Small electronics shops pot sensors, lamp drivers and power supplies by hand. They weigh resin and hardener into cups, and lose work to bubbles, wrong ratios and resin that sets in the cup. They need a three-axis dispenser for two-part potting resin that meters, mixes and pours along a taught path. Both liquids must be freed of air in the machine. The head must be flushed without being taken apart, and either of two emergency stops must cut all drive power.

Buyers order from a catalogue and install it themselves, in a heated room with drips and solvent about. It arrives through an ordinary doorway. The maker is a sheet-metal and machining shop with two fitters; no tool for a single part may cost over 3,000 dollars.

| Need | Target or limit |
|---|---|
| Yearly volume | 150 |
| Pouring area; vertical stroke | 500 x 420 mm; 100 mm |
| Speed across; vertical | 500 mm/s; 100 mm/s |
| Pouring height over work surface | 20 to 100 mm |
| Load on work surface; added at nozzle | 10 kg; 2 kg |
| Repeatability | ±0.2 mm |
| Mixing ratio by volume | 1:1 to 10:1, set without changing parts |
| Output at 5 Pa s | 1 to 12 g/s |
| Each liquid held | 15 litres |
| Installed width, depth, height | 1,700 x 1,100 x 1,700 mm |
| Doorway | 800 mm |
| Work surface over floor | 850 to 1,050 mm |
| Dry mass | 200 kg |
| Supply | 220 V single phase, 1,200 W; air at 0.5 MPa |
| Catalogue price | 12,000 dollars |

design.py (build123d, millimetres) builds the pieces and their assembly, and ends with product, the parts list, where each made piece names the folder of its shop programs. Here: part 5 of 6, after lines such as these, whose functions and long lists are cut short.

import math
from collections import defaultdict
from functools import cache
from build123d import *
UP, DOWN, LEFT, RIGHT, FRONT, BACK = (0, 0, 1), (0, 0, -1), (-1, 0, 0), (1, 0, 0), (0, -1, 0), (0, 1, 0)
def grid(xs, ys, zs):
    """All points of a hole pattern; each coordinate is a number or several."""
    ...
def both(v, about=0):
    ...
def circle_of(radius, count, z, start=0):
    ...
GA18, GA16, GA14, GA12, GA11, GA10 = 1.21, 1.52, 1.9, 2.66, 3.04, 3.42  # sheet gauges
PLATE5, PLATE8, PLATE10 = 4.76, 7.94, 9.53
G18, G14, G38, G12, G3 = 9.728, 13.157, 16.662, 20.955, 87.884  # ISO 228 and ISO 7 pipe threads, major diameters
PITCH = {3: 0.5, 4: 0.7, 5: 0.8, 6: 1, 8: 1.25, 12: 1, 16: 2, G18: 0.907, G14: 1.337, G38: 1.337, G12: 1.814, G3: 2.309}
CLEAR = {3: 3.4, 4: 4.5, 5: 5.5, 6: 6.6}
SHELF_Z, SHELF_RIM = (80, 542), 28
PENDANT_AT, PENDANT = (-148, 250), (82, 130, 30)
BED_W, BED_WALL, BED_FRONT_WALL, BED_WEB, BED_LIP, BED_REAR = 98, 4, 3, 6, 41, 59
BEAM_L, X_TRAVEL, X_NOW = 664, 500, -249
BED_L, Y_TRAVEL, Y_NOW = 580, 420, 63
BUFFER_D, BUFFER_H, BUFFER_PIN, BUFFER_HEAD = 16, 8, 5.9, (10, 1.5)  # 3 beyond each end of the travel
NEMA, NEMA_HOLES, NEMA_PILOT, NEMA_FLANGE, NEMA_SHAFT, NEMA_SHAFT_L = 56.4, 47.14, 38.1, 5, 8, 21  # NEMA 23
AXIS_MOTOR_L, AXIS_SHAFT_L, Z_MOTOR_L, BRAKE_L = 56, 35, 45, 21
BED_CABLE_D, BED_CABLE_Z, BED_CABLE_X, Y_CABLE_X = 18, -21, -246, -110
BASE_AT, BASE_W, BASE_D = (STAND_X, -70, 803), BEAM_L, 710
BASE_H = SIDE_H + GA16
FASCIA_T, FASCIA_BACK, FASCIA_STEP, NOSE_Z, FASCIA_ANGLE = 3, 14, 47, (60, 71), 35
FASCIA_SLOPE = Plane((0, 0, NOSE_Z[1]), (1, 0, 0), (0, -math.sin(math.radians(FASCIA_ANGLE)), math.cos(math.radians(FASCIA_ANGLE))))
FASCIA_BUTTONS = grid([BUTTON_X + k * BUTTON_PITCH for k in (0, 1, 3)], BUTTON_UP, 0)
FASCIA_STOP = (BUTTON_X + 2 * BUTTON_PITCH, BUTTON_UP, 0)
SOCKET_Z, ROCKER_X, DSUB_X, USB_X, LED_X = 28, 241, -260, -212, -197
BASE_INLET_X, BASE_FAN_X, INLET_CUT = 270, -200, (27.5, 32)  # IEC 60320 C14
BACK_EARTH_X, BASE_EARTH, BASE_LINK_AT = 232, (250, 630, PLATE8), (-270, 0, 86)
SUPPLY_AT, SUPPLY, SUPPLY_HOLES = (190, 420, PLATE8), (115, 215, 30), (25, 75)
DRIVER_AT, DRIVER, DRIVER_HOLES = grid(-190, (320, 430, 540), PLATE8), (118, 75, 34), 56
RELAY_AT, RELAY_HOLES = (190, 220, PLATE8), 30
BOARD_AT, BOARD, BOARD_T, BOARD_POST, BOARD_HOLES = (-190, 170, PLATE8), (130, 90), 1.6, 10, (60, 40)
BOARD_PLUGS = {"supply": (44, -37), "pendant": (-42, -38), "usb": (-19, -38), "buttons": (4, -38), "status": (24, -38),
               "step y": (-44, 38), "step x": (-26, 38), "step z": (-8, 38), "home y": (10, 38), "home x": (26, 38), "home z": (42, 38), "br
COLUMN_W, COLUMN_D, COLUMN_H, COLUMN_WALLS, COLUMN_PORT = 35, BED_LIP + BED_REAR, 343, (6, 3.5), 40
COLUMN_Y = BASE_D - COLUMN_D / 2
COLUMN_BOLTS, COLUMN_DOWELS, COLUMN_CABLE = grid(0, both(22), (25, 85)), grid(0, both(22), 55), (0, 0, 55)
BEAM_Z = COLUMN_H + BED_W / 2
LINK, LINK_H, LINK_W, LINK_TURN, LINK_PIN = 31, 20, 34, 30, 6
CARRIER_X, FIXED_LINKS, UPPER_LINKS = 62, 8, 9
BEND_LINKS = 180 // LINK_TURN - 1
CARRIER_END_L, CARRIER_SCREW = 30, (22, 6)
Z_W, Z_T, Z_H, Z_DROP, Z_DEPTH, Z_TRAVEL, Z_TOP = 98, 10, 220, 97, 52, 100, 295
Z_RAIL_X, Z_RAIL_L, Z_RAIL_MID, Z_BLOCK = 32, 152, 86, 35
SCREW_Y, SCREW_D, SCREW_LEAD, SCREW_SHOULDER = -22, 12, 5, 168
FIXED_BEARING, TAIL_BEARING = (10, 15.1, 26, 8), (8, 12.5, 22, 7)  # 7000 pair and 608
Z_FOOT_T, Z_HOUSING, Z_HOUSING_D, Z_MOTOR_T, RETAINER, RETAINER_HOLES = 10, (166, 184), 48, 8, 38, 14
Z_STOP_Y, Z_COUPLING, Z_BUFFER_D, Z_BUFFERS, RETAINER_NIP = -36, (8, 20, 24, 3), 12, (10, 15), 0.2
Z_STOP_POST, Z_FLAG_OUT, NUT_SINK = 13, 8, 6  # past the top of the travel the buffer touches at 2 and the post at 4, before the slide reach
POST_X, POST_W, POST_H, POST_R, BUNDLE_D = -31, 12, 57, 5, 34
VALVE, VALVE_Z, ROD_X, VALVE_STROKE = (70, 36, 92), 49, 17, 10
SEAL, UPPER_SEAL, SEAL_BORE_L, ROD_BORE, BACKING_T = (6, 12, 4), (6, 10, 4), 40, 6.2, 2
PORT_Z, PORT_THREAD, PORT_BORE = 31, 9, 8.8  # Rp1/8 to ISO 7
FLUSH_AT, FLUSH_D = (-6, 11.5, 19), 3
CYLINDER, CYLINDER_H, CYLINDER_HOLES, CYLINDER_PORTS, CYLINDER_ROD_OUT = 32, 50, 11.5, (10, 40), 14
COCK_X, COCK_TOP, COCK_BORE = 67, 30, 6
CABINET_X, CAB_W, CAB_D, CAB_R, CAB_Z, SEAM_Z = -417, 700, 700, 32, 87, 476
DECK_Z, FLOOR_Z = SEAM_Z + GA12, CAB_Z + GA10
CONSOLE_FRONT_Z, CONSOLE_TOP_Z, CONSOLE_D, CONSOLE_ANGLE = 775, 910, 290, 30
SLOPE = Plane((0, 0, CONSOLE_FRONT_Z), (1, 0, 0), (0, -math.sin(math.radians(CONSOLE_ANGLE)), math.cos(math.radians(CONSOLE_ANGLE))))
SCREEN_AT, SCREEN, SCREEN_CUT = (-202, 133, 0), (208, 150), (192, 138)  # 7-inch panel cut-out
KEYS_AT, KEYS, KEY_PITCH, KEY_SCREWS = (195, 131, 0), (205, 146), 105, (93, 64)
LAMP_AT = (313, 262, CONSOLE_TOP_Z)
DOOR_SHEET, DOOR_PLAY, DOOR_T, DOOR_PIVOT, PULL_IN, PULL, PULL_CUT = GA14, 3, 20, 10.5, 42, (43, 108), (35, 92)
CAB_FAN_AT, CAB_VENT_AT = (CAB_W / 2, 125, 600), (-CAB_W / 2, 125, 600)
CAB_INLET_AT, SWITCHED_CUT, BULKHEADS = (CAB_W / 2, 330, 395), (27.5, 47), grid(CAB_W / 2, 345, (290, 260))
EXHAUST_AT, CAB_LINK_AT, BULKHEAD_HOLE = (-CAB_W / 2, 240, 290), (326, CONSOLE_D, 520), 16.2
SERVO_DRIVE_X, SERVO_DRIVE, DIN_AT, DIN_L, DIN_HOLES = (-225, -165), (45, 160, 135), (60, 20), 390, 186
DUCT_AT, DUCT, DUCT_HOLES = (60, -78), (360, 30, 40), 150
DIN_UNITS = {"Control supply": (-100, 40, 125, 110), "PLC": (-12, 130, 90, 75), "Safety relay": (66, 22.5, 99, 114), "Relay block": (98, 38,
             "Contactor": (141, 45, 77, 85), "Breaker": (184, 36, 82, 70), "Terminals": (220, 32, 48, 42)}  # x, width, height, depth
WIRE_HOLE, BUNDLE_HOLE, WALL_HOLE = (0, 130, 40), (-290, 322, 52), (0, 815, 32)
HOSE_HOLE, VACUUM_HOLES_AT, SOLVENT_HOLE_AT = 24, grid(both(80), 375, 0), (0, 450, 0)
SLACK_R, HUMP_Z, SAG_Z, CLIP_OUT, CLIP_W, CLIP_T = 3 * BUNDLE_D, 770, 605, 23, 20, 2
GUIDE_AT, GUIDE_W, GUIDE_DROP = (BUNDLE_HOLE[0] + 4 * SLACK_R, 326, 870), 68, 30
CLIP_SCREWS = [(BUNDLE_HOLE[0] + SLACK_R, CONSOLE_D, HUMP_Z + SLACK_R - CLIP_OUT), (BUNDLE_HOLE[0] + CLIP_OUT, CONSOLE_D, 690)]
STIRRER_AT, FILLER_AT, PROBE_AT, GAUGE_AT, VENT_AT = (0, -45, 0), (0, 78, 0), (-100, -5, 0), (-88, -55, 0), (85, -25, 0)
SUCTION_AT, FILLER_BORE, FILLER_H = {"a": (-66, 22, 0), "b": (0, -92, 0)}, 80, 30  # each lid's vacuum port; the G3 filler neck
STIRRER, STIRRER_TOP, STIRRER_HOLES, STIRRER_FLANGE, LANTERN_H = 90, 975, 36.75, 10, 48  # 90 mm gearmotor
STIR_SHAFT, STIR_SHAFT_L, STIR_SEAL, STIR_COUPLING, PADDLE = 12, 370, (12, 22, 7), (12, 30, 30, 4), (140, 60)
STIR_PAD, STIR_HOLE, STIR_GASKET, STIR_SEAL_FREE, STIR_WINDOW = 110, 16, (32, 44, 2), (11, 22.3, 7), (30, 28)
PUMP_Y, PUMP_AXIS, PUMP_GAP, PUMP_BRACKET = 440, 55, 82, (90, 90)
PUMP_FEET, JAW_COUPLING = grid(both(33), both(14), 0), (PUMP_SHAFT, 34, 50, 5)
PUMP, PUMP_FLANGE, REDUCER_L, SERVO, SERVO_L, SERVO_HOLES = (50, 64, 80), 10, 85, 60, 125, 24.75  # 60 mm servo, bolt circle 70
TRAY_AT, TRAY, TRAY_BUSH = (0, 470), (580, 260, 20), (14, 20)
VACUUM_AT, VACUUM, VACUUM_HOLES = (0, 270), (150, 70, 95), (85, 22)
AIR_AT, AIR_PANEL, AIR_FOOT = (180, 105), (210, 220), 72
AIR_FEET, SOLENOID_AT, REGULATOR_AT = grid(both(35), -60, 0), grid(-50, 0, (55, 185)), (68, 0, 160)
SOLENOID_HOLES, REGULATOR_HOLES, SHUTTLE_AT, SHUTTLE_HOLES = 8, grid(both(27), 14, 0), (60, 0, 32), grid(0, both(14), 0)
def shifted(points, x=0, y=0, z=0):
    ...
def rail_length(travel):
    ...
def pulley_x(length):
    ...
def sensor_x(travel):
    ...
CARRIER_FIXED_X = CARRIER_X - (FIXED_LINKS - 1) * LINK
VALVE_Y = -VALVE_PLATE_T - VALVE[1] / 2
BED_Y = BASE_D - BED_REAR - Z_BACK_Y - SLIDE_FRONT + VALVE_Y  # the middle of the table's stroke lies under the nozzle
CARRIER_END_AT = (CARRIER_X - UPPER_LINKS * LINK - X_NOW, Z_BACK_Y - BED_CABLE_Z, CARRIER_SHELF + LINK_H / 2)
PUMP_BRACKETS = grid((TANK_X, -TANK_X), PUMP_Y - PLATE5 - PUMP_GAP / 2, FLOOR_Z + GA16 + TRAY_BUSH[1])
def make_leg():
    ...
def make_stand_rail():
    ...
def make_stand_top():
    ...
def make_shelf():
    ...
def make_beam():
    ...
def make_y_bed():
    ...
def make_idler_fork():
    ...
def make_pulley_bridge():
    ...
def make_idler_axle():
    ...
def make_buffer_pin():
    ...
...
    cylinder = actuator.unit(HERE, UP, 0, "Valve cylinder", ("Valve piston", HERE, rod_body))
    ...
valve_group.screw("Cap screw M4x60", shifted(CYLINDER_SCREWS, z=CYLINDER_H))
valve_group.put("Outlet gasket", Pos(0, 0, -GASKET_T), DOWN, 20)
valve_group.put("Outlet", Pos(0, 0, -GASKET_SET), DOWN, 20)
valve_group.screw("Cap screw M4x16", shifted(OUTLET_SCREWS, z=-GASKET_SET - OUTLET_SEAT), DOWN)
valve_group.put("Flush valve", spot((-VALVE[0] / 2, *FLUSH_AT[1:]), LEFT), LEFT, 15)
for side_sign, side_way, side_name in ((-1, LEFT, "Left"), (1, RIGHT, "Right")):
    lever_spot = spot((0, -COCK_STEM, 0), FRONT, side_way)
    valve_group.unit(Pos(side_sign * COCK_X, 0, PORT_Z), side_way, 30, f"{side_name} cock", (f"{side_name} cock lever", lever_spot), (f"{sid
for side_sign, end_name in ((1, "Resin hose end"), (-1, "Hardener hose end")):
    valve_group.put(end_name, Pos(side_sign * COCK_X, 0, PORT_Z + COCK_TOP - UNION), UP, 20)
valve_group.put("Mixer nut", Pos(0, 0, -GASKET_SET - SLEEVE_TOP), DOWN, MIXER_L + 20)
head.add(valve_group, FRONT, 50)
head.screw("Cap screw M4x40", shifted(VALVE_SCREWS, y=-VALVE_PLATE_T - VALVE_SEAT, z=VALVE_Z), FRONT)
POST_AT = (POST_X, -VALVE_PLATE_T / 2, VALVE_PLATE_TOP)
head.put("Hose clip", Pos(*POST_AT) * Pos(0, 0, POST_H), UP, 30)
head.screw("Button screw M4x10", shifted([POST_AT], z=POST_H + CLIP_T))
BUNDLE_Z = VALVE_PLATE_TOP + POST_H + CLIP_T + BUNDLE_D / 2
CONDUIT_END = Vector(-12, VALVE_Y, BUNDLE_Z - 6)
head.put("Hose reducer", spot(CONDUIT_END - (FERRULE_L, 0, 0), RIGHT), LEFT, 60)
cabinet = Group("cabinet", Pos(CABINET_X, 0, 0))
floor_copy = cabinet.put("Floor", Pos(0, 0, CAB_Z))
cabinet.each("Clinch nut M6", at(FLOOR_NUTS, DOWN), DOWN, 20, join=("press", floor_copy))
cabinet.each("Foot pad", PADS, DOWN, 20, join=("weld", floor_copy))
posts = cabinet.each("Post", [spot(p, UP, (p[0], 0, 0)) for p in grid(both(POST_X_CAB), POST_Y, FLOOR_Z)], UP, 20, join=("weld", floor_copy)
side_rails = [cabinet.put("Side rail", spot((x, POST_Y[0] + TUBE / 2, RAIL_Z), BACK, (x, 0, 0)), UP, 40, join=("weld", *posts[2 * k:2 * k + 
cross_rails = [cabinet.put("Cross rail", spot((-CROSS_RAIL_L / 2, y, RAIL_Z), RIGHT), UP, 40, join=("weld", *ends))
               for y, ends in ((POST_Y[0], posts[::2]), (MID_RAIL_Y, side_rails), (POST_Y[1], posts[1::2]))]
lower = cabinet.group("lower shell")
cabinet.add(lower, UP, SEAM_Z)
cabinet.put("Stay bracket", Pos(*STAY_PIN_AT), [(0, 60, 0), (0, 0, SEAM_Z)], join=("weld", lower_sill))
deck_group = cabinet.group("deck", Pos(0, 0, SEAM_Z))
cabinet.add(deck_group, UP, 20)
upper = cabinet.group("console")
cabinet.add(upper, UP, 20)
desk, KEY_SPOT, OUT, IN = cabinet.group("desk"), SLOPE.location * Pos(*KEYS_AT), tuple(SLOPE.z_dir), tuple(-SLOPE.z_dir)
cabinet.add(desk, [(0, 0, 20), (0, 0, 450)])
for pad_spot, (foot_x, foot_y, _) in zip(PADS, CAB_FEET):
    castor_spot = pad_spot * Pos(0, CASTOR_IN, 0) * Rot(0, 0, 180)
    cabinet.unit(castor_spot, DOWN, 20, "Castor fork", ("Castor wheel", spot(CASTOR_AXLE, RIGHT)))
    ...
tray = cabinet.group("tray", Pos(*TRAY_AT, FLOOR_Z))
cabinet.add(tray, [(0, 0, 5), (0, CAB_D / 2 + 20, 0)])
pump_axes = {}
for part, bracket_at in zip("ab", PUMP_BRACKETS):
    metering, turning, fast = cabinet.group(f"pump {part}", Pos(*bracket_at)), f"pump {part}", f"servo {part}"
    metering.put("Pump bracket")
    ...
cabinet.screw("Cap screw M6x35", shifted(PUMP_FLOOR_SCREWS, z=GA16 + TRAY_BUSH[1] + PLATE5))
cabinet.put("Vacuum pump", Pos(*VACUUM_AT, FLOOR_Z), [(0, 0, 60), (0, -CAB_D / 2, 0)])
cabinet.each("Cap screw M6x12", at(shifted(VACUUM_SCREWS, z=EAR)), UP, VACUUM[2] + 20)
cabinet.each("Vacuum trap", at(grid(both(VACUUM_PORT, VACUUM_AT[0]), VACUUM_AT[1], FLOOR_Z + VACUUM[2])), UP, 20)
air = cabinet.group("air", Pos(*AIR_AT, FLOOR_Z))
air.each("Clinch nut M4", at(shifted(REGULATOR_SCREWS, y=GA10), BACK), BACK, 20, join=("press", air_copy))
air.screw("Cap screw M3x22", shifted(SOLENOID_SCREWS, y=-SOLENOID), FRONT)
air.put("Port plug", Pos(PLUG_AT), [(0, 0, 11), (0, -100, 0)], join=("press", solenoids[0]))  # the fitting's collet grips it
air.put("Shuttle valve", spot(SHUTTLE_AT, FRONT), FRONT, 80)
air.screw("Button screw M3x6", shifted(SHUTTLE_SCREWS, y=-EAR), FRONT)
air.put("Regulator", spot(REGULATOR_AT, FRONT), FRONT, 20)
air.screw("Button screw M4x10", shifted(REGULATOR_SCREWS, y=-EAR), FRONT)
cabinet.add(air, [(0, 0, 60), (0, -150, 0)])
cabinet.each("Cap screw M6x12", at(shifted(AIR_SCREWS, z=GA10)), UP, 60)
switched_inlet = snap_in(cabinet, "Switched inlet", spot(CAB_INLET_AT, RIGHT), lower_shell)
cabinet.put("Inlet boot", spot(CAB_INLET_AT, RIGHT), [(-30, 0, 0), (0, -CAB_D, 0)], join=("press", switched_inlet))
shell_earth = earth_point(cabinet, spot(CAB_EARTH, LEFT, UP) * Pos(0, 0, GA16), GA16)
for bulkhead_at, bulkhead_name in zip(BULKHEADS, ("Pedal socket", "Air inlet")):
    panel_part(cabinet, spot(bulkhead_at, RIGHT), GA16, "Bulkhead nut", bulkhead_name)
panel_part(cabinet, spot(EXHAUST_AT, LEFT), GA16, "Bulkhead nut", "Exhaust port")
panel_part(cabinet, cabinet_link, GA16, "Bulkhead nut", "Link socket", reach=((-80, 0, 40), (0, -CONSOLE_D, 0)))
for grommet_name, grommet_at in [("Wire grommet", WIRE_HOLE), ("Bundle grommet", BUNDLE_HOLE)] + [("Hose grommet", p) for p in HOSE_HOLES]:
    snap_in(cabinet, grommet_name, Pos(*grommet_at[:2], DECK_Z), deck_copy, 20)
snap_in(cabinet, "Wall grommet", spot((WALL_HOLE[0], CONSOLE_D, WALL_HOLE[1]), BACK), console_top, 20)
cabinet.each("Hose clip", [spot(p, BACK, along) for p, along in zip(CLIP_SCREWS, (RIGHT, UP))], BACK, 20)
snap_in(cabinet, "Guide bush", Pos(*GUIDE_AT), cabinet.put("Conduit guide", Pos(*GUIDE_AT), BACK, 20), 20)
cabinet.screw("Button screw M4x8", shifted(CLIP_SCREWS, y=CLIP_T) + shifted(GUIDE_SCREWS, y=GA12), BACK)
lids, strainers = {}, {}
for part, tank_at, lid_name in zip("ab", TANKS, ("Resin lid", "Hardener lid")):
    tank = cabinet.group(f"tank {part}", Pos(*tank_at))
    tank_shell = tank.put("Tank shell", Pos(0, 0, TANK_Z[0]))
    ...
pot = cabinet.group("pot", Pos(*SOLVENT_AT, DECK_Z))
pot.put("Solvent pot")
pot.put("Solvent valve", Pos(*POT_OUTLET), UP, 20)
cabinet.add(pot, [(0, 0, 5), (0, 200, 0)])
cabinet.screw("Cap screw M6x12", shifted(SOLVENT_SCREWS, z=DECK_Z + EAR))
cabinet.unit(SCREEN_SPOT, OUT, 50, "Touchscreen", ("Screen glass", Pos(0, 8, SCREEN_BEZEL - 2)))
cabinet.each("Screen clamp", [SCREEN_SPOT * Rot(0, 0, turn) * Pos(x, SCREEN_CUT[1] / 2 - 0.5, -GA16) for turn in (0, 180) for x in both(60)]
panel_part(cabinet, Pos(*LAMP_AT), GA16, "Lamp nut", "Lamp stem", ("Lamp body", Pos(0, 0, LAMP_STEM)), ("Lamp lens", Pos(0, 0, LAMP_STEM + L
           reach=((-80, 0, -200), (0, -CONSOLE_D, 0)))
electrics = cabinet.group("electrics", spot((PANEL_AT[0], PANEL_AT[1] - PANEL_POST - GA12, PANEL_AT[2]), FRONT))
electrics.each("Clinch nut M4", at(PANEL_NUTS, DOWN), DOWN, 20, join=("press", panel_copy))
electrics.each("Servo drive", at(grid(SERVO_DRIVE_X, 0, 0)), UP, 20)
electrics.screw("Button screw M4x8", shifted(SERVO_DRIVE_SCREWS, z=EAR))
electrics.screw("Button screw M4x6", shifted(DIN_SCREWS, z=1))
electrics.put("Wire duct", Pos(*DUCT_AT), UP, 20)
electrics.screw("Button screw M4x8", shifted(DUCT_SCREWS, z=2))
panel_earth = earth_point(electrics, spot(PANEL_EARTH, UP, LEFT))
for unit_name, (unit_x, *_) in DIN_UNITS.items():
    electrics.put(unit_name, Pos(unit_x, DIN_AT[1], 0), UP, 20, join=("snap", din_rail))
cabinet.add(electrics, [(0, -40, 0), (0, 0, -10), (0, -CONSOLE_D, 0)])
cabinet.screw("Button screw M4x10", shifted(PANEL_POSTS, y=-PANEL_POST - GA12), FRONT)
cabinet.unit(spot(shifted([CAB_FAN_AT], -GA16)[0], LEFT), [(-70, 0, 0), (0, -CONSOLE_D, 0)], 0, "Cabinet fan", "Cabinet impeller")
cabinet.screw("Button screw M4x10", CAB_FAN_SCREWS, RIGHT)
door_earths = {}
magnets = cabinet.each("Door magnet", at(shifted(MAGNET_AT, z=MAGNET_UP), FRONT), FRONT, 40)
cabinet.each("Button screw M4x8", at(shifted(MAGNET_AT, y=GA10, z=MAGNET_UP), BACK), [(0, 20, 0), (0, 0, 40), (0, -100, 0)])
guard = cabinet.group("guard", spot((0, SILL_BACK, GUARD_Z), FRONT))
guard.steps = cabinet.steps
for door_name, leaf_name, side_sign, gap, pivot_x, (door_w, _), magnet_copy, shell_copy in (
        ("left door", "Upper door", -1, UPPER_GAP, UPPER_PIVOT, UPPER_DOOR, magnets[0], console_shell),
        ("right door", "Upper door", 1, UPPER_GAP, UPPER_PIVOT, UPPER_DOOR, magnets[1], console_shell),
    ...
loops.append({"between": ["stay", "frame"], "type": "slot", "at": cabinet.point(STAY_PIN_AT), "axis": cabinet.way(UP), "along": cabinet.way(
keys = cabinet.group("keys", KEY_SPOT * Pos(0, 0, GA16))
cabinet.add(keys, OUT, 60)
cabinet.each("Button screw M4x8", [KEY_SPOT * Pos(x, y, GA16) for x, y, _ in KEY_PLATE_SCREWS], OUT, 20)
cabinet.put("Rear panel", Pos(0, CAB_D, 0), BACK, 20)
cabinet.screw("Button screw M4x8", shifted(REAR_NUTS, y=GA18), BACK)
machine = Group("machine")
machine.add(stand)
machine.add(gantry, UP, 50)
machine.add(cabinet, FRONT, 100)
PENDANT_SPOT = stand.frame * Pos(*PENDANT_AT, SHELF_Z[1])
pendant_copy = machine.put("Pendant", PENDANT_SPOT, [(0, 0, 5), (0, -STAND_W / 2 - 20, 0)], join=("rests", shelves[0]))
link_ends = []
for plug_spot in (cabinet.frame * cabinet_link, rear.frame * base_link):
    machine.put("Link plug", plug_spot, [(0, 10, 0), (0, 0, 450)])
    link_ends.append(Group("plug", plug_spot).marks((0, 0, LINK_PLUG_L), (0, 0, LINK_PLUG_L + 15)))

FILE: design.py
ARCH = [(131, 334, 979), (188, 350, 1085), (242, 365, 1160), (290, 380, 1228), (334, 395, 1283), (425, 420, 1350)]  # the conduit, from its guide to the head
for before, tie_at, after in zip([GUIDE_AT] + ARCH[1::2], ARCH[::2], ARCH[1::2]):
    machine.step([machine.copy("Cable tie", cabinet.frame * Plane(tie_at, z_dir=Vector(after) - Vector(before)).location * Rot(0, 0, 90))], in_place="tied")
plug_ends = []
for plug_spot, socket_copy in ((base.frame * spot((DSUB_X, FASCIA_BACK - DSUB_FLANGE - JACK_POST, SOCKET_Z), FRONT), dsub),
                               (PENDANT_SPOT * spot((0, -PENDANT[1] / 2 - JACK_POST, PENDANT[2] / 2), FRONT), pendant_copy)):
    machine.put("Pendant plug", plug_spot, FRONT, 30, join=("press", socket_copy))  # its contacts and shell grip it
    plug_ends.append(Group("plug", plug_spot).marks((0, 0, DSUB_PLUG_L), (0, 0, DSUB_PLUG_L + 10)))


# ---- Cables and hoses
def cable(d, finish, *runs):
    marks = [mark for run in runs for mark in run]
    points = [Vector(*p) for _, p in marks]
    ways = [(b - a).normalized() for a, b in zip(points[:1] + points, points[1:] + points[-1:])]
    ways[1:-1] = [(b - a).normalized() for a, b in zip(points, points[2:])]
    cables.append({"d": d, "finish": finish, "through": [[body, p, [round(v, 3) for v in way]] for (body, p), way in zip(marks, ways)]})


def board_plug(name, high=60, pin=0, mouth=2):
    x, y = BOARD_PLUGS[name]
    return base.marks(*grid(BOARD_AT[0] + x + 2.5 * pin, BOARD_AT[1] + y, (PLATE8 + BOARD_POST + BOARD_T + mouth, high - 15)))


def driver_plug(k, x):
    centre_x, y, z = DRIVER_AT[k]
    return base.marks(*grid(centre_x + x, (y - DRIVER[1] / 2, y - DRIVER[1] / 2 - 10), z + 16))


def supply_terminal(k):
    return base.marks(*grid(SUPPLY_AT[0] + 9.5 * k, SUPPLY_AT[1] + 7 - SUPPLY[1] / 2, (PLATE8 + 16, PLATE8 + 40)))


def relay_terminal(x):
    return base.marks(*grid(RELAY_AT[0] + x, RELAY_AT[1], (PLATE8 + 36, PLATE8 + 50)))


def behind(point, deep):
    return base.marks(*[FASCIA_SLOPE.from_local_coords((point[0], point[1], -z)) for z in (deep, deep + 12)])


def behind_socket(x, deep):
    return base.marks(*grid(x, (FASCIA_BACK + deep, FASCIA_BACK + deep + 20), SOCKET_Z))


def across_base(y, z):
    """The way from the right half of the base to the left, in front of the Y bed."""
    return base.marks((80, y, z), (-70, y, z))


def up_column(a, b):
    """The way from the base up the left column into the beam; a and b keep the cables side by side."""
    x, y, z = -(BEAM_L / 2 + 16) + a, BASE_D - BED_REAR - BED_CABLE_Z + b, COLUMN_CABLE[2] - a
    return (base.marks((-290, COLUMN_Y - 30 + b, z), (-315, COLUMN_Y + b, z), (-335, COLUMN_Y + b, z), (x, COLUMN_Y + 4 + b, z + 25), (x, y, COLUMN_H - 30), (x, y, BEAM_Z - 25))
            + beam_group.marks((-BEAM_L / 2 + 5, -a, BED_CABLE_Z - 4 - b)))


GREY, BLACK, RED, BLUE, EARTH = "grey plastic", "black rubber", "#e8505b plastic", "#2f7fb5 plastic", "green plastic"
cable(7, BLACK, base.marks((BASE_INLET_X, BASE_D - INLET_DEEP, BASE_H / 2), (BASE_INLET_X, 640, 45), (295, 500, 16), (295, 150, 16)), behind_socket(ROCKER_X + 6, 26)[::-1])
cable(6, BLACK, behind_socket(ROCKER_X - 6, 26), base.marks((262, 150, 30), (255, 270, 55)), supply_terminal(4)[::-1])
cable(3, EARTH, base.marks(*grid(BASE_INLET_X + 7, (BASE_D - INLET_DEEP, 670), BASE_H / 2 - 8), (250, 680, 20)), back_earth[::-1])
cable(3, EARTH, back_earth, base.marks((222, 680, 16), (208, 645, 14)), base_earth[::-1])
cable(3, EARTH, base_earth, base.marks((205, 590, 45), (215, 500, 60), (215, 340, 62)), supply_terminal(2)[::-1])
cable(6, RED, supply_terminal(-1), base.marks((188, 270, 72)), relay_terminal(12)[::-1])
cable(5, RED, supply_terminal(-3), base.marks((130, 250, 60)), across_base(92, 40), board_plug("supply", mouth=10)[::-1])
cable(3, BLACK, supply_terminal(-4), base.marks((110, 250, 70)), across_base(95, 70), base.marks((-90, 150, 80), (-95, 600, 80), (BASE_FAN_X + 30, BASE_D - 14, BASE_H / 2)))
for number, button_at in enumerate(FASCIA_BUTTONS):
    cable(4, GREY, behind(button_at, BUTTON_DEEP), base.marks((button_at[0] - 25, 76 + 4 * number, 45)), across_base(76 + 4 * number, 48), board_plug("buttons")[::-1])
cable(5, GREY, relay_terminal(-4), base.marks((140, 170, 72)), across_base(90, 60), board_plug("status", 70, -2)[::-1])
FROM_LINK = [base.marks(*grid(BASE_LINK_AT[0] + x, (BASE_D - BULKHEAD[1], BASE_D - 35), BASE_LINK_AT[2] + z)) for x, z in ((3, 2), (3, -2.5), (-3, 0))]
cable(4, GREY, FROM_LINK[0], base.marks((-230, 635, 96), (-130, 590, 98), (-100, 200, 96)), across_base(125, 92)[::-1], base.marks((190, 115, 45)), behind(FASCIA_STOP, STOP_DEEP - RING_T)[::-1])
cable(4, GREY, FROM_LINK[1], base.marks((-228, 640, 88), (-122, 594, 91), (-92, 205, 90)), across_base(135, 86)[::-1], base.marks((170, 185, 84)), relay_terminal(4)[::-1])
cable(4, GREY, FROM_LINK[2], base.marks((-292, 560, 88), (-285, 290, 88)), board_plug("link", 75)[::-1])
cable(5, GREY, behind_socket(DSUB_X, 9), base.marks((-245, 100, 52)), board_plug("pendant")[::-1])
cable(4, BLACK, behind_socket(USB_X, 18), base.marks((-210, 100, 52)), board_plug("usb")[::-1])
for finish, aside, plug_pin in ((RED, 1.3, 1), (BLACK, -1.3, -1)):
    cable(1.2, finish, behind_socket(LED_X + aside, 12), base.marks((-180 + 2 * aside, 100, 52)), board_plug("status", pin=plug_pin)[::-1])
for number, axis_name in enumerate("yxz"):
    lane = DRIVER_AT[number][1] - DRIVER[1] / 2 - 22
    cable(4, GREY, board_plug(f"step {axis_name}"), base.marks((-258 - 6 * number, 238, 50), *[(-258 - 6 * number, lane - 12, 26)] * (number > 0), (-235, lane, 24)), driver_plug(number, -25)[::-1])
    cable(5, RED, relay_terminal(-12), base.marks((120, 160, 60 - 6 * number)), across_base(84, 32 - 6 * number), base.marks((-110 + 6 * number, 130, 20), (-110 + 6 * number, lane - 15, 20), (-135, lane, 22)), driver_plug(number, 38)[::-1])
cable(6, BLACK, driver_plug(0, 20), base.marks((-150, 262, 50), (-85, 330, 55), (-68, BED_Y + Y_CABLE_X - 5, 45)),
      y_module.marks((Y_CABLE_X - 2, 45, BED_CABLE_Z - 1), (Y_CABLE_X + 25, 10, BED_CABLE_Z - 4), (150, 0, -37), (pulley_x(BED_L) - NEMA / 2 - 5, 0, -37)))
cable(3, GREY, y_module.marks((sensor_x(Y_TRAVEL), 0, BED_WEB), (sensor_x(Y_TRAVEL), 0, -8), (-205, 0, -14), (Y_CABLE_X - 15, 10, -14), (Y_CABLE_X + 1, 45, BED_CABLE_Z + 3.5)),
      base.marks((-72, 396, 54), (-84, 350, 68), (-130, 260, 70)), board_plug("home y", 70)[::-1])
cable(6, BLACK, driver_plug(1, 20), base.marks((-180, 372, 52), (-260, 440, 62), (-280, 580, 58)), up_column(4, 1.5),
      beam_group.marks((-250, -15, -30), (200, -5, -37), (pulley_x(BEAM_L) - NEMA / 2 - 5, 0, -37)))
cable(3, GREY, board_plug("home x", 80), base.marks((-200, 290, 75), (-272, 560, 70)), up_column(2.5, -4.5),
      beam_group.marks((-298, 2, -20), (sensor_x(X_TRAVEL), 0, -8), (sensor_x(X_TRAVEL), 0, BED_WEB)))


def through_carrier(aside, x, y):
    """The way from the column through the beam's wall and the carrier to the back of the Z unit; x and y are the cable's place in the grommet."""
    end_y, end_z = CARRIER_END_AT[1:]
    return (beam_group.marks((-275, 12, BED_CABLE_Z - y), *grid(BED_CABLE_X + x, (BED_W / 2 - 10, BED_W / 2 + 3), BED_CABLE_Z - y))
            + carrier.marks((BED_CABLE_X + 18, aside, 4), (CARRIER_FIXED_X - CARRIER_END_L - 5, aside, 0), (CARRIER_X - LINK / 2, aside, 0))
            + [(body, carrier.point(middle + Vector(0, aside, 0))) for body, middle in in_links]
            + z_unit.marks((5, end_y + aside, end_z), (-20 - aside, 62, end_z), (-8, 36 - aside, end_z), (30 - aside, 24 - aside, end_z)))


cable(5, BLACK, driver_plug(2, 20), base.marks((-185, 482, 52), (-235, 530, 68), (-266, 590, 66)), up_column(-3.5, 2.5),
      through_carrier(0, -2.5, 0), z_unit.marks((42, 5, 270), (43, -14, 266), (NEMA / 2 + 5, SCREW_Y, 265)))
cable(3, GREY, board_plug("brake", 95), base.marks((-170, 290, 90), (-243, 530, 82), (-272, 590, 76)), up_column(-4.5, -3),
      through_carrier(-6, 2.5, -2), z_unit.marks((45, 8, 280), (41, -14, 284), (NEMA / 2, SCREW_Y, 284)))
cable(3, GREY, board_plug("home z", 90), base.marks((-185, 290, 84), (-252, 530, 78), (-277, 590, 70)), up_column(-1, -5),
      through_carrier(6, 2.5, 2), z_unit.marks((36, 2, 260), (*Z_LEAD_HOLE, 240), (*Z_LEAD_HOLE, Z_H - 4), (Z_RAIL_X, Z_STOP_Y, 192), (Z_RAIL_X, Z_STOP_Y, Z_HOUSING[0])))
# The link hangs behind the two units and crosses between them on the floor
cable(8, GREY, link_ends[0], cabinet.marks((338, 420, 490), *grid(335, (640, CAB_D), DECK_Z + 7), (335, CAB_D + 25, DECK_Z - 20), (345, CAB_D + 50, 120), (390, CAB_D + 60, 4)),
      stand.marks((-330, CAB_D + 60, 4), (-275, CAB_D + 60, 120), (-270, CAB_D + 45, 830)), link_ends[1][::-1])
COIL_Z = SHELF_Z[1] + 3
cable(5.5, "#f08a4b plastic", plug_ends[0], stand.marks((-262, -128, 790), (-270, -80, 715), (-284, -20, 640), (-272, 60, 570), (-278, 170, COIL_Z), (-255, 310, COIL_Z), (-160, 365, COIL_Z), (-75, 320, COIL_Z),
                                                         (-55, 240, COIL_Z), (-110, 110, COIL_Z), (-210, 45, COIL_Z), (-268, 30, COIL_Z + 1), (-245, 70, COIL_Z + 6), (-165, 100, COIL_Z + 10)), plug_ends[1][::-1])


def terminal(name, side, x=0):
    centre, _, high, deep = DIN_UNITS[name]
    y = DIN_AT[1] + side * (high / 2 - 6)
    return electrics.marks((centre + x, y, 0.7 * deep - 2), (centre + x, y + side * 4, 0.7 * deep + 14))


def to_duct(name, x=0):
    """From a unit's lower terminal into the duct."""
    return terminal(name, -1, x) + electrics.marks((DIN_UNITS[name][0] + x, DUCT_AT[1] + 10, DUCT[2] + 12))


def servo_plug(k, y):
    return electrics.marks(*grid(SERVO_DRIVE_X[k] - 5, y, (SERVO_DRIVE[2], SERVO_DRIVE[2] + 18)))


def down_wire_hole(k):
    x, y, _ = (circle_of(11, 8, 0) + circle_of(4, 4, 0, 45))[k]
    return cabinet.marks(*grid(WIRE_HOLE[0] + x, WIRE_HOLE[1] + y, (DECK_Z + 22, SEAM_Z - 35)))


def through_wall(k):
    x, z, _ = circle_of(8, 6, 0)[k]
    return cabinet.marks(*grid(WALL_HOLE[0] + x, (CONSOLE_D - 30, *both(8, CONSOLE_D), CONSOLE_D + 55), WALL_HOLE[1] + z))


def through_boot(z):
    return cabinet.marks(*grid((CAB_W / 2 - BOOT_NECK[2] - 8, CAB_W / 2 - INLET_DEEP), CAB_INLET_AT[1], CAB_INLET_AT[2] + z))


def valve_lead(group, point):
    return group.marks(*[Vector(point) + (0, -SEAT_BODY[0] / 2 - out, SEAT_COIL[1] - 12) for out in (14, 0)])


def under_desk(point, deep):
    return cabinet.marks(*[SLOPE.from_local_coords((point[0], point[1], -z)) for z in (deep, deep + 20)])


cable(8, BLACK, to_duct("Breaker"), cabinet.marks((90, 170, 530)), down_wire_hole(0), cabinet.marks((70, 160, 415), (160, 290, 385)), through_boot(-1.6))

cable(3, EARTH, through_boot(4.2)[::-1], cabinet.marks((282, 315, 420), (315, 290, 436)), shell_earth[::-1])
cable(3, EARTH, shell_earth, cabinet.marks((300, 240, 430), (90, 165, 425)), down_wire_hole(8)[::-1], cabinet.marks((90, 185, 545)), to_duct("Terminals", 4)[::-1])
cable(3, EARTH, terminal("Terminals", -1, 8), electrics.marks((224, -35, 35)), panel_earth[::-1])
cable(3, EARTH, to_duct("Terminals", 12), cabinet.marks((250, 165, 545), (274, 70, 545), (274, 26, 556)), door_earths["right door"][::-1])
cable(3, EARTH, to_duct("Terminals", -12), cabinet.marks((200, 160, 530), (140, 70, 492), (-180, 70, 492), (-272, 62, 535), (-274, 26, 556)), door_earths["left door"][::-1])
cable(3, EARTH, shell_earth, cabinet.marks((325, 200, 400), (305, 85, 280), (296, 45, 218)), door_earths["lower door"][::-1])
cable(5, RED, terminal("Breaker", 1, -4), electrics.marks((168, 78, 82)), terminal("Contactor", 1, 16)[::-1])
cable(5, RED, terminal("Breaker", 1, 12), electrics.marks((160, 100, 70), (-30, 102, 70)), terminal("Control supply", 1, 12)[::-1])
cable(5, RED, to_duct("Contactor", -16), to_duct("Relay block", 12)[::-1])
cable(4, BLUE, to_duct("Control supply", 12), to_duct("PLC", -52)[::-1])
cable(4, BLUE, to_duct("Control supply", 4), electrics.marks((-60, DUCT_AT[1], 30), (30, DUCT_AT[1], 30)), to_duct("Safety relay", -4)[::-1])
cable(4, BLUE, to_duct("PLC", 52), to_duct("Relay block", -12)[::-1])
cable(4, BLUE, to_duct("PLC", 36), to_duct("Terminals")[::-1])
cable(4, BLUE, to_duct("Safety relay", 4), to_duct("Contactor", -8)[::-1])
cable(4, BLUE, to_duct("Safety relay", 4), to_duct("Relay block", -4)[::-1])
cable(3, BLUE, terminal("Safety relay", 1, -4), electrics.marks((48, 84, 92)), terminal("PLC", 1, 52)[::-1])
cable(5, GREY, under_desk(SCREEN_AT, SCREEN_DEEP), cabinet.marks((-120, 165, 775)), terminal("PLC", 1, -52)[::-1])
START_AT, STOP_AT = grid(both(KEY_PITCH / 2, KEYS_AT[0]), KEYS_AT[1], 0)
cable(4, GREY, under_desk(shifted([START_AT], -5)[0], STOP_DEEP - GA16), terminal("PLC", 1, 44)[::-1])
cable(4, GREY, under_desk(shifted([START_AT], 5)[0], STOP_DEEP - GA16), terminal("Safety relay", 1, -4)[::-1])
cable(4, GREY, under_desk(STOP_AT, STOP_DEEP - GA16), cabinet.marks((150, 165, 755)), terminal("Safety relay", 1, 4)[::-1])
for d, unit_name, terminal_x, aside in ((6, "Safety relay", 4, 2.5), (4, "PLC", 28, -3)):
    cable(d, GREY, cabinet.marks(*grid(CAB_LINK_AT[0] + aside, (CONSOLE_D - BULKHEAD[1], CONSOLE_D - 40), CAB_LINK_AT[2]), (270, 215, 525 + aside), (110, 205, 535 + aside)), to_duct(unit_name, terminal_x)[::-1])
cable(4, GREY, cabinet.marks(*grid(*LAMP_AT[:2], (CONSOLE_TOP_Z, CONSOLE_TOP_Z - 40)), (250, 230, 790), (90, 215, 770)), terminal("PLC", 1, 36)[::-1])
cable(3, BLACK, to_duct("Terminals", -8), cabinet.marks((290, 200, 560), (CAB_W / 2 - 20, CAB_FAN_AT[1] + CAB_FAN[0] / 2, 565)))
for number, (part, (pump_x, *_)) in enumerate(zip("ab", PUMP_BRACKETS)):
    servo_y, servo_top = PUMP_BRACKETS[number][1] - PUMP_FACE - REDUCER_L, PUMP_BRACKETS[number][2] + PUMP_AXIS + SERVO / 2 + 12
    cable(5, RED, to_duct("Contactor", 8 * number), electrics.marks((-110, -85, 75 + 6 * number), (-150, -80, 150)), servo_plug(number, -65)[::-1])
    cable(4, GREY, terminal("PLC", 1, -28 + 8 * number), electrics.marks((-100, 90, 140 + 6 * number)), servo_plug(number, 25)[::-1])
    for d, finish, plug_y, motor_y, lane in ((7, "#e07020 plastic", -48, 70, 1 + 4 * number), (6, "green plastic", -15, 110, 2 + 2 * number)):
        cable(d, finish, servo_plug(number, plug_y), cabinet.marks((-110, 105 + d, 560 - plug_y / 4)), down_wire_hole(lane), cabinet.marks((0.6 * pump_x, 150, 405), *grid(pump_x, servo_y - motor_y, (servo_top + 110, servo_top))))
    inward = math.copysign(30, pump_x)
    cable(4, GREY, to_duct("PLC", -12 - 8 * number), cabinet.marks((-inward / 3, 160, 540)), down_wire_hole(11 - 2 * number),
          cabinet.marks((inward / 3, 190, 400), (inward, 420, 380), (inward, 560, 260), (0.8 * pump_x, 625, 190)), pump_axes[part].marks(*grid(0, 0, (PUMP_END - PRESSURE_SWITCH_L - 15, PUMP_END - PRESSURE_SWITCH_L))))
for part, lane, probe_way, vent_way in (("a", 0, ((30, 440, 850), (70, 480, 885)), ((55, 400, 832), (140, 376, 838), (240, 376, 838), (272, 410, 858))),
                                        ("b", 3, ((-40, 410, 835), (-150, 425, 845), (-250, 478, 884)), ((-40, 420, 850), (-100, 424, 864)))):
    cable(4, GREY, terminal("PLC", 1, 12 - 8 * lane / 3), through_wall(lane), cabinet.marks(*probe_way), lids[part].marks(*[Vector(PROBE_AT) + (0, 0, PROBE_H + up) for up in (18, 0)]))
    cable(4, BLACK, terminal("Relay block", 1, -4), through_wall(5 - lane), cabinet.marks(*vent_way), valve_lead(lids[part], VENT_AT))
cable(6, BLACK, terminal("Relay block", 1, 12), through_wall(1), cabinet.marks((45, 398, 850), (110, 400, 872), (160, 380, 884)), mixing.marks((-15, -STIRRER / 2, 64)))
cable(4, BLACK, terminal("Relay block", 1, -12), electrics.marks((84, 90, 56)), through_wall(4), cabinet.marks((0, 420, 820), (15, 520, 845)), valve_lead(pot, POT_OUTLET))
cable(5, GREY, to_duct("Terminals"), cabinet.marks((90, 150, 545)), down_wire_hole(7), cabinet.marks((90, 130, 395), (280, 330, 310), (CAB_W / 2 - BULKHEAD[1], *BULKHEADS[0][1:])))
cable(5, BLACK, to_duct("Relay block", 4), cabinet.marks((20, 175, 535)), down_wire_hole(3), cabinet.marks((-15, 180, 400), (0, VACUUM_AT[1], 260), (0, VACUUM_AT[1], FLOOR_Z + VACUUM[1])))
for (x, _, z), lane in zip(SOLENOID_AT, (10, 6)):
    cable(4, BLACK, to_duct("Relay block", -4), cabinet.marks((25, 140, 520 + 2 * lane)), down_wire_hole(lane), cabinet.marks((20 - lane, 95, 380)), air.marks((x - 95, -24, z + 70), (x - 85, -14, z + 32), (x - 66, -10, z + 28)))


def solenoid_port(k, x, side):
    return air.marks(*grid(SOLENOID_AT[k][0] + x, -SOLENOID / 2, SOLENOID_AT[k][2] + side * 24), (SOLENOID_AT[k][0] + x + 4, -16, SOLENOID_AT[k][2] + side * 34))


def shuttle_port(way):
    return air.marks(*[Vector(SHUTTLE_AT) + Vector(0, -SHUTTLE_H, 0) + Vector(way) * reach for reach in (PORT_REACH - 4, PORT_REACH + 10)])


def up_bundle(x, y):
    """The way up into the conduit; x and y keep the hoses side by side."""
    return cabinet.marks(*grid(BUNDLE_HOLE[0] + x, BUNDLE_HOLE[1] + y, (400, BUNDLE_FOOT)))


def into_bundle(x, y):
    """The way along the middle of the cabinet to the conduit."""
    return cabinet.marks(*grid((-70, BUNDLE_HOLE[0] + 55), BUNDLE_HOLE[1] + y, 350 + x)) + up_bundle(x, y)


def regulator_port(side):
    return air.marks(*grid([REGULATOR_AT[0] + side * x for x in (30, 48)], -REGULATOR_OUT, REGULATOR_AT[2]))


def up_to_pot(x):
    return cabinet.marks(*grid(SOLVENT_HOLE_AT[0] + x, SOLVENT_HOLE_AT[1], (420, *both(20, DECK_Z), 700)))


def hose_end(group, side):
    """Out of the hose end on the nipple that looks along x."""
    return group.marks(*grid([side * (PUMP_REACH - UNION + HOSE_END_L + x) for x in (0, 8)], 0, 0))


BUNDLE_FOOT, CLEAR_TUBE = 430, "#e6e2d6 plastic"
# Tubes that branch or meet do so in push-in tees
cable(8, BLUE, cabinet.marks((CAB_W / 2 - BULKHEAD[1], *BULKHEADS[1][1:]), (315, 320, 258), (312, 130, 252)), regulator_port(1)[::-1])
for number in range(len(SOLENOID_AT)):
    cable(6, BLUE, regulator_port(-1), air.marks((5, -36, 140), (-8, -34, SOLENOID_AT[number][2] - 38)), solenoid_port(number, SOLENOID_INLET, -1)[::-1])
OVER_BRACKET = FLOOR_Z + AIR_PANEL[1] + 25
AT_REST, SWITCHED = SOLENOID_OUTLETS
cable(6, RED, solenoid_port(1, SWITCHED, 1), cabinet.marks((150, 110, OVER_BRACKET), (128, 250, 356), (70, 312, 358)), into_bundle(7, -8))
cable(6, BLUE, solenoid_port(1, AT_REST, 1), cabinet.marks((128, 110, OVER_BRACKET), (116, 245, 348), (66, 308, 350)), into_bundle(0, -11))
cable(6, BLUE, regulator_port(-1), cabinet.marks((188, 84, 290), (195, 112, OVER_BRACKET + 15), (130, 280, 405), (30, 420, 385)), up_to_pot(-4),
      pot.marks((-25, -110, 335), *[Vector(POT_AIR) + (0, y, POT_FITTING + z) for y, z in ((-20, 30), (0, 12), (0, -4))]))
cable(6, BLUE, solenoid_port(0, SWITCHED, 1), air.marks((-8, -26, 92), (4, -20, 56)), shuttle_port(LEFT)[::-1])
cable(6, CLEAR_TUBE, pot.marks(*[Vector(POT_OUTLET) + (0, -PORT_REACH - y, SEAT_PORT_Z) for y in (-4, 15)], (25, -125, 305)), up_to_pot(4)[::-1],
      cabinet.marks((40, 432, 375), (115, 405, 378), (170, 280, 395), (280, 150, 280), (303, 118, 160)), shuttle_port(RIGHT)[::-1])
cable(6, CLEAR_TUBE, shuttle_port(FRONT), cabinet.marks((215, 48, 150), (185, 50, 240), (175, 110, OVER_BRACKET + 5), (140, 258, 342), (74, 316, 342)), into_bundle(-8, -5))
cable(8, CLEAR_TUBE, cabinet.marks(*[Vector(*VACUUM_AT, FLOOR_Z) + VACUUM_EXHAUST + (x, 0, 0) for x in (8, -12)], (-135, 262, 235), (-260, 242, 285), *shifted([EXHAUST_AT], BULKHEAD[1] + 20), *shifted([EXHAUST_AT], BULKHEAD[1])))
FROM_CLIP, GLUE_HOSE_D, TAIL_D = head.marks(CONDUIT_END), 13, 8
for side_sign, part, d, way_up in ((1, "a", GLUE_HOSE_D, cabinet.marks((302, 480, 205), (290, 430, 275), (220, 360, 330), (120, 332, 354)) + into_bundle(5, 4)),
                                   (-1, "b", TAIL_D, cabinet.marks((-302, 480, 205), (-300, 420, 275), (-298, 345, 345)) + up_bundle(-8, 5))):
    ports = pump_axes[part].group("ports", Pos(0, 0, PUMP_PORT_Z))
    top, foot = [Vector(*hose_end(group, -1)[1][1]) for group in (strainers[part], ports)]
    suction_loop = [("frame", [round(v, 3) for v in (top + foot) / 2 + Vector(0, 0, (top - foot).Z / 2).rotate(Axis.Y, -side_sign * turn)]) for turn in (45, 90, 135)]
    cable(22, CLEAR_TUBE, hose_end(strainers[part], -1), suction_loop, hose_end(ports, -1)[::-1])
    cable(GLUE_HOSE_D, BLACK, hose_end(ports, 1), way_up)  # braided PTFE, 10 MPa, bore 10; the hardener's tail at the head is thin-walled, bore 6
    hose_x, hose_y, _ = VACUUM_HOLES_AT[side_sign > 0]
    arch = ((120, 480, 922), (104, 420, 935), (88, 382, 895)) if side_sign > 0 else ((-108, 385, 841), (-85, 377, 822))
    off_tail = grid(0, 0, (BARB_H, BARB_H + 12)) if side_sign > 0 else grid((BARB_H, BARB_H + 20), 0, TAIL_UP)
    cable(16, "#c9cbc4 plastic", lids[part].marks(*shifted(off_tail, *SUCTION_AT[part])),
          cabinet.marks(*arch, *grid(hose_x, hose_y, (785, *both(20, DECK_Z)[::-1], 420)), (hose_x, hose_y - 25, 335), *grid(side_sign * VACUUM_PORT, VACUUM_AT[1], (295, FLOOR_Z + VACUUM[2] + TRAP_H))))
    cock_x, ferrule_z = side_sign * COCK_X, VALVE_Z + PORT_Z + COCK_TOP - UNION + HOSE_END_L
    cable(d, BLACK, FROM_CLIP, head.marks(*([(22, VALVE_Y, 252)] if side_sign > 0 else [(-14, VALVE_Y, 254), (-36, VALVE_Y, 240)]), (58 * side_sign, VALVE_Y, 205), *grid(cock_x, VALVE_Y, (ferrule_z + 22, ferrule_z))))
    for port_z, finish, bend_at in zip(CYLINDER_PORTS, (BLUE, RED), ((24 * side_sign - 2, VALVE_Y - 26, 240), (14 * side_sign + 8, VALVE_Y - 24, 256))):
        cable(6, finish, head.marks((-12, VALVE_Y - 8, BUNDLE_Z), bend_at), elbows[part, port_z].marks(*grid(0, (ELBOW_REACH + 16, ELBOW_REACH - 4), ELBOW_OUT)))
cable(6, CLEAR_TUBE, FROM_CLIP, head.marks((-14, VALVE_Y + 4, 254), (-32, VALVE_Y + 5, 247), (-66, -14, 238), (-96, -4, 195), (-98, -4, 135), (-88, -6, 84)),
      valve_group.marks(*[(-VALVE[0] / 2 - CHECK_L - x, FLUSH_AT[1] + y, FLUSH_AT[2]) for x, y in ((14, 2), (-4, 0))]))
ON_CLIPS, SAG_X = CONSOLE_D + CLIP_T + BUNDLE_D / 2, GUIDE_AT[0] - SLACK_R
HUMP = [(BUNDLE_HOLE[0] + SLACK_R - x, ON_CLIPS, HUMP_Z + z) for x, z, _ in circle_of(SLACK_R, 8, 0)[:5]]
SAG = [(SAG_X - x, GUIDE_AT[1] - 8, SAG_Z - z) for x, z, _ in circle_of(SLACK_R, 8, 0)[:5]]  # its weight takes the slack back as the head returns
cable(BUNDLE_D, "#34363a plastic", cabinet.marks(*grid(*BUNDLE_HOLE[:2], (BUNDLE_FOOT, 520)), *grid(BUNDLE_HOLE[0], ON_CLIPS, both(25, CLIP_SCREWS[1][2])), *HUMP, *SAG, *shifted([GUIDE_AT], z=-60), GUIDE_AT, *ARCH),
      head.marks(*grid((POST_X - 26, POST_X), POST_AT[1] - CLIP_OUT, BUNDLE_Z), (-6, VALVE_Y, BUNDLE_Z - 5)))


def shot(column, y, z, poured, valve_open, seconds):
    move = {"x": 2 * LINK * column, "y": y, "z": z, "pump a": poured, "pump b": poured / 2, "valve a": valve_open, "valve b": valve_open, "stirrer": 100 * (len(show) + 1)}
    for k, drawn in enumerate(LINK_BENDS[:-1], 1):
        if k != BEND_LINKS + 1:
            move[f"link {k}"] = (LINK_TURN if column < k <= column + BEND_LINKS + 1 else 0) - drawn
    show.append({"move": move, "seconds": seconds, "steady": True})


show, FAR, NEAR = [], -118, -8
for step in ((0, -270, 70, 0, 0, 0.9), (1, -220, 70, 0, 0, 0.25), (2, -170, 70, 0, 0, 0.25), (3, FAR, 70, 0, 0, 0.25), (3, FAR, 0, 0, 0, 0.7), (3, FAR, 0, 40, VALVE_STROKE, 0.15),
             (4, FAR, 0, 160, VALVE_STROKE, 0.35), (5, FAR, 0, 280, VALVE_STROKE, 0.35), (5, NEAR, 0, 520, VALVE_STROKE, 0.7), (4, NEAR, 0, 640, VALVE_STROKE, 0.35),
             (3, NEAR, 0, 760, VALVE_STROKE, 0.35), (3, FAR, 0, 1000, VALVE_STROKE, 0.7), (3, FAR, 0, 1000, 0, 0.15), (3, -270, 90, 1000, 0, 0.9)):
    shot(*step)


# ---- Materials and finishes
AL, EXTRUDED, AL_SHEET, STEEL, MILD = "aluminium 6061-T6", "aluminium 6063-T6", "aluminium 5052-H32", "steel DC01", "mild steel S235"
S304, S303 = "stainless steel 304", "stainless steel 303"
IVORY, DOOR_GREY, SILVER_GREY, JET = "#e9ecdf paint", "#6f8087 paint", "#cfd0c8 paint", "black plastic"
ANODISED, BRUSHED, BRIGHT, GROUND = "anodised aluminium", "brushed stainless steel", "stainless steel", "ground steel"


def made(name, material, finish, **words):
    return {name: {"folder": name.lower().replace(" ", "_"), "material": material, "finish": finish, **words}}


def bought(what, *parts):
    """One unit as it is sold; each part is (name, grams, material, finish) and may have further words."""
    return {name: {"bought": what, "grams": grams, "material": material, "finish": finish, **dict(*words)} for name, grams, material, finish, *words in parts}


def thread(d, start, end, pitch=None):
    return {"male": True, "d": d, "pitch": pitch or PITCH[d], "from": [0, 0, start], "to": [0, 0, end]}


def tapped(d, start, end, pitch=None):
    return {**thread(d, start, end, pitch), "male": False}


def tapped_holes(d, points, depth):
    return [{**tapped(d, 0, 0), "from": list(p), "to": [p[0], p[1], p[2] + depth]} for p in points]


def along_x(size, start, end, z=0):
    return {**thread(size, 0, 0), "from": [start, 0, z], "to": [end, 0, z]}


def cock_threads(side):
    return [along_x(G18, side * (TAPER_SPARE - COCK_REACH), -side * (COCK_REACH + COCK_THREAD)), thread(G14, COCK_TOP - NIPPLE, COCK_TOP)]


def nipple_thread(size, side, z):
    return along_x(size, side * (PUMP_REACH - NIPPLE), side * PUMP_REACH, z)


def hub_threads(sizes):
    return [{**tapped(sizes[3], 0, 0), "from": [x, -0.5, z], "to": [x, -0.5 - 2 * sizes[3], z]} for x, _, z in hub_screws(*sizes)]


def radial_thread(outside, bore, z):
    return [{**tapped(4, 0, 0), "from": [outside / 2, 0, z], "to": [bore / 2, 0, z]}]

if __name__ == "__main__":
    assembly = Compound(children=[
        *[place * make_stand_top() for place in places["Stand top"]],  # Stand top
        *[place * make_stand_rail() for place in places["Stand rail"]],  # Stand rail
        *[place * make_leg() for place in places["Leg"]],  # Leg
        *[place * make_shelf() for place in places["Shelf"]],  # Shelf
        *[place * make_base_plate() for place in places["Base plate"]],  # Base plate
        *[place * make_left_side() for place in places["Left side"]],  # Left side
        *[place * make_right_side() for place in places["Right side"]],  # Right side
        *[place * make_fascia() for place in places["Fascia"]],  # Fascia
        *[place * make_top_cover() for place in places["Top cover"]],  # Top cover
        *[place * make_base_back() for place in places["Base back"]],  # Base back
        *[place * make_cover_strip() for place in places["Cover strip"]],  # Cover strip
        *[place * make_motion_board() for place in places["Motion board"]],  # Motion board
        *[place * make_y_bed() for place in places["Y bed"]],  # Y bed
        *[place * make_bed_end() for place in places["Bed end"]],  # Bed end
        *[place * make_y_saddle() for place in places["Y saddle"]],  # Y saddle
        *[place * make_table() for place in places["Table"]],  # Table
        *[place * make_carrier_plate() for place in places["Carrier plate"]],  # Carrier plate
        *[place * make_idler_fork() for place in places["Idler fork"]],  # Idler fork
        *[place * make_pulley_bridge() for place in places["Pulley bridge"]],  # Pulley bridge
        *[place * make_idler_axle() for place in places["Idler axle"]],  # Idler axle
        *[place * make_buffer_pin() for place in places["Buffer pin"]],  # Buffer pin
        *[place * make_toothed_jaw() for place in places["Toothed jaw"]],  # Toothed jaw
        *[place * make_plain_jaw() for place in places["Plain jaw"]],  # Plain jaw
        *[place * make_column() for place in places["Column"]],  # Column
        *[place * make_beam() for place in places["Beam"]],  # Beam
        *[place * make_beam_cover() for place in places["Beam cover"]],  # Beam cover
        *[place * make_beam_back() for place in places["Beam back"]],  # Beam back
        *[place * make_left_end_block() for place in places["Left end block"]],  # Left end block
        *[place * make_right_end_block() for place in places["Right end block"]],  # Right end block
        *[place * make_x_saddle() for place in places["X saddle"]],  # X saddle
        *[place * make_z_plate() for place in places["Z plate"]],  # Z plate
        *[place * make_z_foot() for place in places["Z foot"]],  # Z foot
        *[place * make_z_housing() for place in places["Z housing"]],  # Z housing
        *[place * make_bearing_retainer() for place in places["Bearing retainer"]],  # Bearing retainer
        *[place * make_z_motor_plate() for place in places["Z motor plate"]],  # Z motor plate
        *[place * make_z_slide() for place in places["Z slide"]],  # Z slide
        *[place * make_z_cover() for place in places["Z cover"]],  # Z cover
        *[place * make_carrier_bracket() for place in places["Carrier bracket"]],  # Carrier bracket
        *[place * make_valve_plate() for place in places["Valve plate"]],  # Valve plate
        *[place * make_valve_block() for place in places["Valve block"]],  # Valve block
        *[place * make_lantern() for place in places["Lantern"]],  # Lantern
        *[place * make_backing_ring() for place in places["Backing ring"]],  # Backing ring
        *[place * make_valve_rod() for place in places["Valve rod"]],  # Valve rod
        *[place * make_outlet_gasket() for place in places["Outlet gasket"]],  # Outlet gasket
        *[place * make_outlet() for place in places["Outlet"]],  # Outlet
        *[place * make_mixer_nut() for place in places["Mixer nut"]],  # Mixer nut
        *[place * make_floor() for place in places["Floor"]],  # Floor
        *[place * make_foot_pad() for place in places["Foot pad"]],  # Foot pad
        *[place * make_post() for place in places["Post"]],  # Post
        *[place * make_side_rail() for place in places["Side rail"]],  # Side rail
        *[place * make_cross_rail() for place in places["Cross rail"]],  # Cross rail
        *[place * make_lower_shell() for place in places["Lower shell"]],  # Lower shell
        *[place * make_rear_panel() for place in places["Rear panel"]],  # Rear panel
        *[place * make_deck() for place in places["Deck"]],  # Deck
        *[place * make_console_shell() for place in places["Console shell"]],  # Console shell
        *[place * make_console_top() for place in places["Console top"]],  # Console top
        *[place * make_conduit_guide() for place in places["Conduit guide"]],  # Conduit guide
        *[place * make_key_plate() for place in places["Key plate"]],  # Key plate
        *[place * make_sill() for place in places["Sill"]],  # Sill
        *[place * make_magnet_tab() for place in places["Magnet tab"]],  # Magnet tab
        *[place * make_guard_tab() for place in places["Guard tab"]],  # Guard tab
        *[place * make_guard() for place in places["Guard"]],  # Guard
        *[place * make_upper_door() for place in places["Upper door"]],  # Upper door
        *[place * make_lower_door() for place in places["Lower door"]],  # Lower door
        *[place * make_door_stay() for place in places["Door stay"]],  # Door stay
        *[place * make_stay_tab() for place in places["Stay tab"]],  # Stay tab
        *[place * make_stay_bracket() for place in places["Stay bracket"]],  # Stay bracket
        *[place * make_electrical_plate() for place in places["Electrical plate"]],  # Electrical plate
        *[place * make_drip_tray() for place in places["Drip tray"]],  # Drip tray
        *[place * make_tray_end() for place in places["Tray end"]],  # Tray end
        *[place * make_air_bracket() for place in places["Air bracket"]],  # Air bracket
        *[place * make_pump_bracket() for place in places["Pump bracket"]],  # Pump bracket
        *[place * make_tank_shell() for place in places["Tank shell"]],  # Tank shell
        *[place * make_tank_bottom() for place in places["Tank bottom"]],  # Tank bottom
        *[place * make_outlet_boss() for place in places["Outlet boss"]],  # Outlet boss
        *[place * make_tank_flange() for place in places["Tank flange"]],  # Tank flange
        *[place * make_tank_collar() for place in places["Tank collar"]],  # Tank collar
        *[place * make_lid_gasket() for place in places["Lid gasket"]],  # Lid gasket
        *[place * make_resin_lid() for place in places["Resin lid"]],  # Resin lid
        *[place * make_hardener_lid() for place in places["Hardener lid"]],  # Hardener lid
        *[place * make_stirrer_pad() for place in places["Stirrer pad"]],  # Stirrer pad
        *[place * make_stirrer_housing() for place in places["Stirrer housing"]],  # Stirrer housing
        *[place * make_stirrer_shaft() for place in places["Stirrer shaft"]],  # Stirrer shaft
        *[place * make_paddle() for place in places["Paddle"]],  # Paddle
        *[place * make_inner_ring(FIXED_BEARING) for place in places["Thrust bearing inner"]],  # Thrust bearing inner
        *[place * make_outer_ring(FIXED_BEARING) for place in places["Thrust bearing outer"]],  # Thrust bearing outer
        *[place * make_pivot_screw() for place in places["Pivot screw"]],  # Pivot screw
        *[place * make_ring(5.3, 10, DOOR_PLAY - 0.2) for place in places["Door spacer"]],  # Door spacer
        *[place * make_standoff(3, 5.5, BOARD_POST, 6) for place in places["Board standoff"]],  # Board standoff
        *[place * make_standoff(3, 4.8, JACK_POST, 5) for place in places["Jack post"]],  # Jack post
        *[place * make_hose_clip() for place in places["Hose clip"]],  # Hose clip
        *[place * make_cable_tie() for place in places["Cable tie"]],  # Cable tie
        *[place * make_ring(CLEAR[6], *TRAY_BUSH) for place in places["Tray bush"]],  # Tray bush
        *[place * make_tube_plug() for place in places["Tube plug"]],  # Tube plug
        *[place * make_gantry_foot() for place in places["Gantry foot"]],  # Gantry foot
        *[place * make_levelling_foot() for place in places["Levelling foot"]],  # Levelling foot
        *[place * make_foot_sole() for place in places["Foot sole"]],  # Foot sole
        *[place * make_castor_fork() for place in places["Castor fork"]],  # Castor fork
        *[place * make_castor_wheel() for place in places["Castor wheel"]],  # Castor wheel
        *[place * make_pull() for place in places["Door pull"]],  # Door pull
        *[place * make_magnet() for place in places["Door magnet"]],  # Door magnet
        *[place * make_rail(rail_length(X_TRAVEL)) for place in places["X rail"]],  # X rail
        *[place * make_rail(rail_length(Y_TRAVEL)) for place in places["Y rail"]],  # Y rail
        *[place * make_rail(Z_RAIL_L) for place in places["Z rail"]],  # Z rail
        *[place * make_rail_block() for place in places["Rail block"]],  # Rail block
        *[place * make_ring(BUFFER_PIN + 0.1, BUFFER_D, BUFFER_H) for place in places["Buffer"]],  # Buffer
        *[place * make_stud_buffer(Z_BUFFERS[0]) for place in places["Lower buffer"]],  # Lower buffer
        *[place * make_stud_buffer(Z_BUFFERS[1]) for place in places["Upper buffer"]],  # Upper buffer

        *[place * make_standoff(4, 7, Z_STOP_POST, 6) for place in places["Stop post"]],  # Stop post
        *[place * make_stepper(AXIS_MOTOR_L) for place in places["Axis motor"]],  # Axis motor
        *[place * make_stepper_shaft(AXIS_SHAFT_L) for place in places["Axis motor shaft"]],  # Axis motor shaft
        *[place * make_stepper(Z_MOTOR_L + BRAKE_L) for place in places["Z motor"]],  # Z motor
        *[place * make_stepper_shaft(NEMA_SHAFT_L) for place in places["Z motor shaft"]],  # Z motor shaft
        *[place * make_pulley() for place in places["Pulley"]],  # Pulley
        *[place * make_idler() for place in places["Idler"]],  # Idler
        *[place * make_idler_sleeve() for place in places["Idler bearing inner"]],  # Idler bearing inner
        *[place * make_belt(BEAM_L) for place in places["X belt"]],  # X belt
        *[place * make_belt(BED_L) for place in places["Y belt"]],  # Y belt
        *[place * make_home_sensor() for place in places["Home sensor"]],  # Home sensor
        *[place * make_ball_screw() for place in places["Ball screw"]],  # Ball screw
        *[place * make_ball_nut() for place in places["Ball nut"]],  # Ball nut
        *[place * make_lock_nut() for place in places["Lock nut"]],  # Lock nut
        *[place * make_coupling(*Z_COUPLING) for place in places["Z coupling"]],  # Z coupling
        *[place * make_coupling(*JAW_COUPLING) for place in places["Jaw coupling"]],  # Jaw coupling
        *[place * make_coupling(*STIR_COUPLING) for place in places["Stirrer coupling"]],  # Stirrer coupling
        *[place * make_carrier_run() for place in places["Carrier run"]],  # Carrier run
        *[place * make_link() for place in places["Carrier link"]],  # Carrier link
        *[place * make_carrier_end() for place in places["Carrier end"]],  # Carrier end
        *[place * make_cylinder() for place in places["Valve cylinder"]],  # Valve cylinder
        *[place * make_piston() for place in places["Valve piston"]],  # Valve piston
        *[place * make_elbow() for place in places["Air elbow"]],  # Air elbow
        *[place * make_lip_seal(*SEAL) for place in places["Rod seal"]],  # Rod seal
        *[place * make_lip_seal(*UPPER_SEAL) for place in places["Upper rod seal"]],  # Upper rod seal
        *[place * make_ring(*STIR_SEAL_FREE) for place in places["Shaft seal"]],  # Shaft seal
        *[place * make_ring(*STIR_GASKET) for place in places["Stirrer gasket"]],  # Stirrer gasket
        *[place * make_plug(STIR_WINDOW[0] + 0.6, 10, STIR_WINDOW[0] + 5, 2) for place in places["Window plug"]],  # Window plug
        *[place * make_cock(-1) for place in places["Left cock"]],  # Left cock
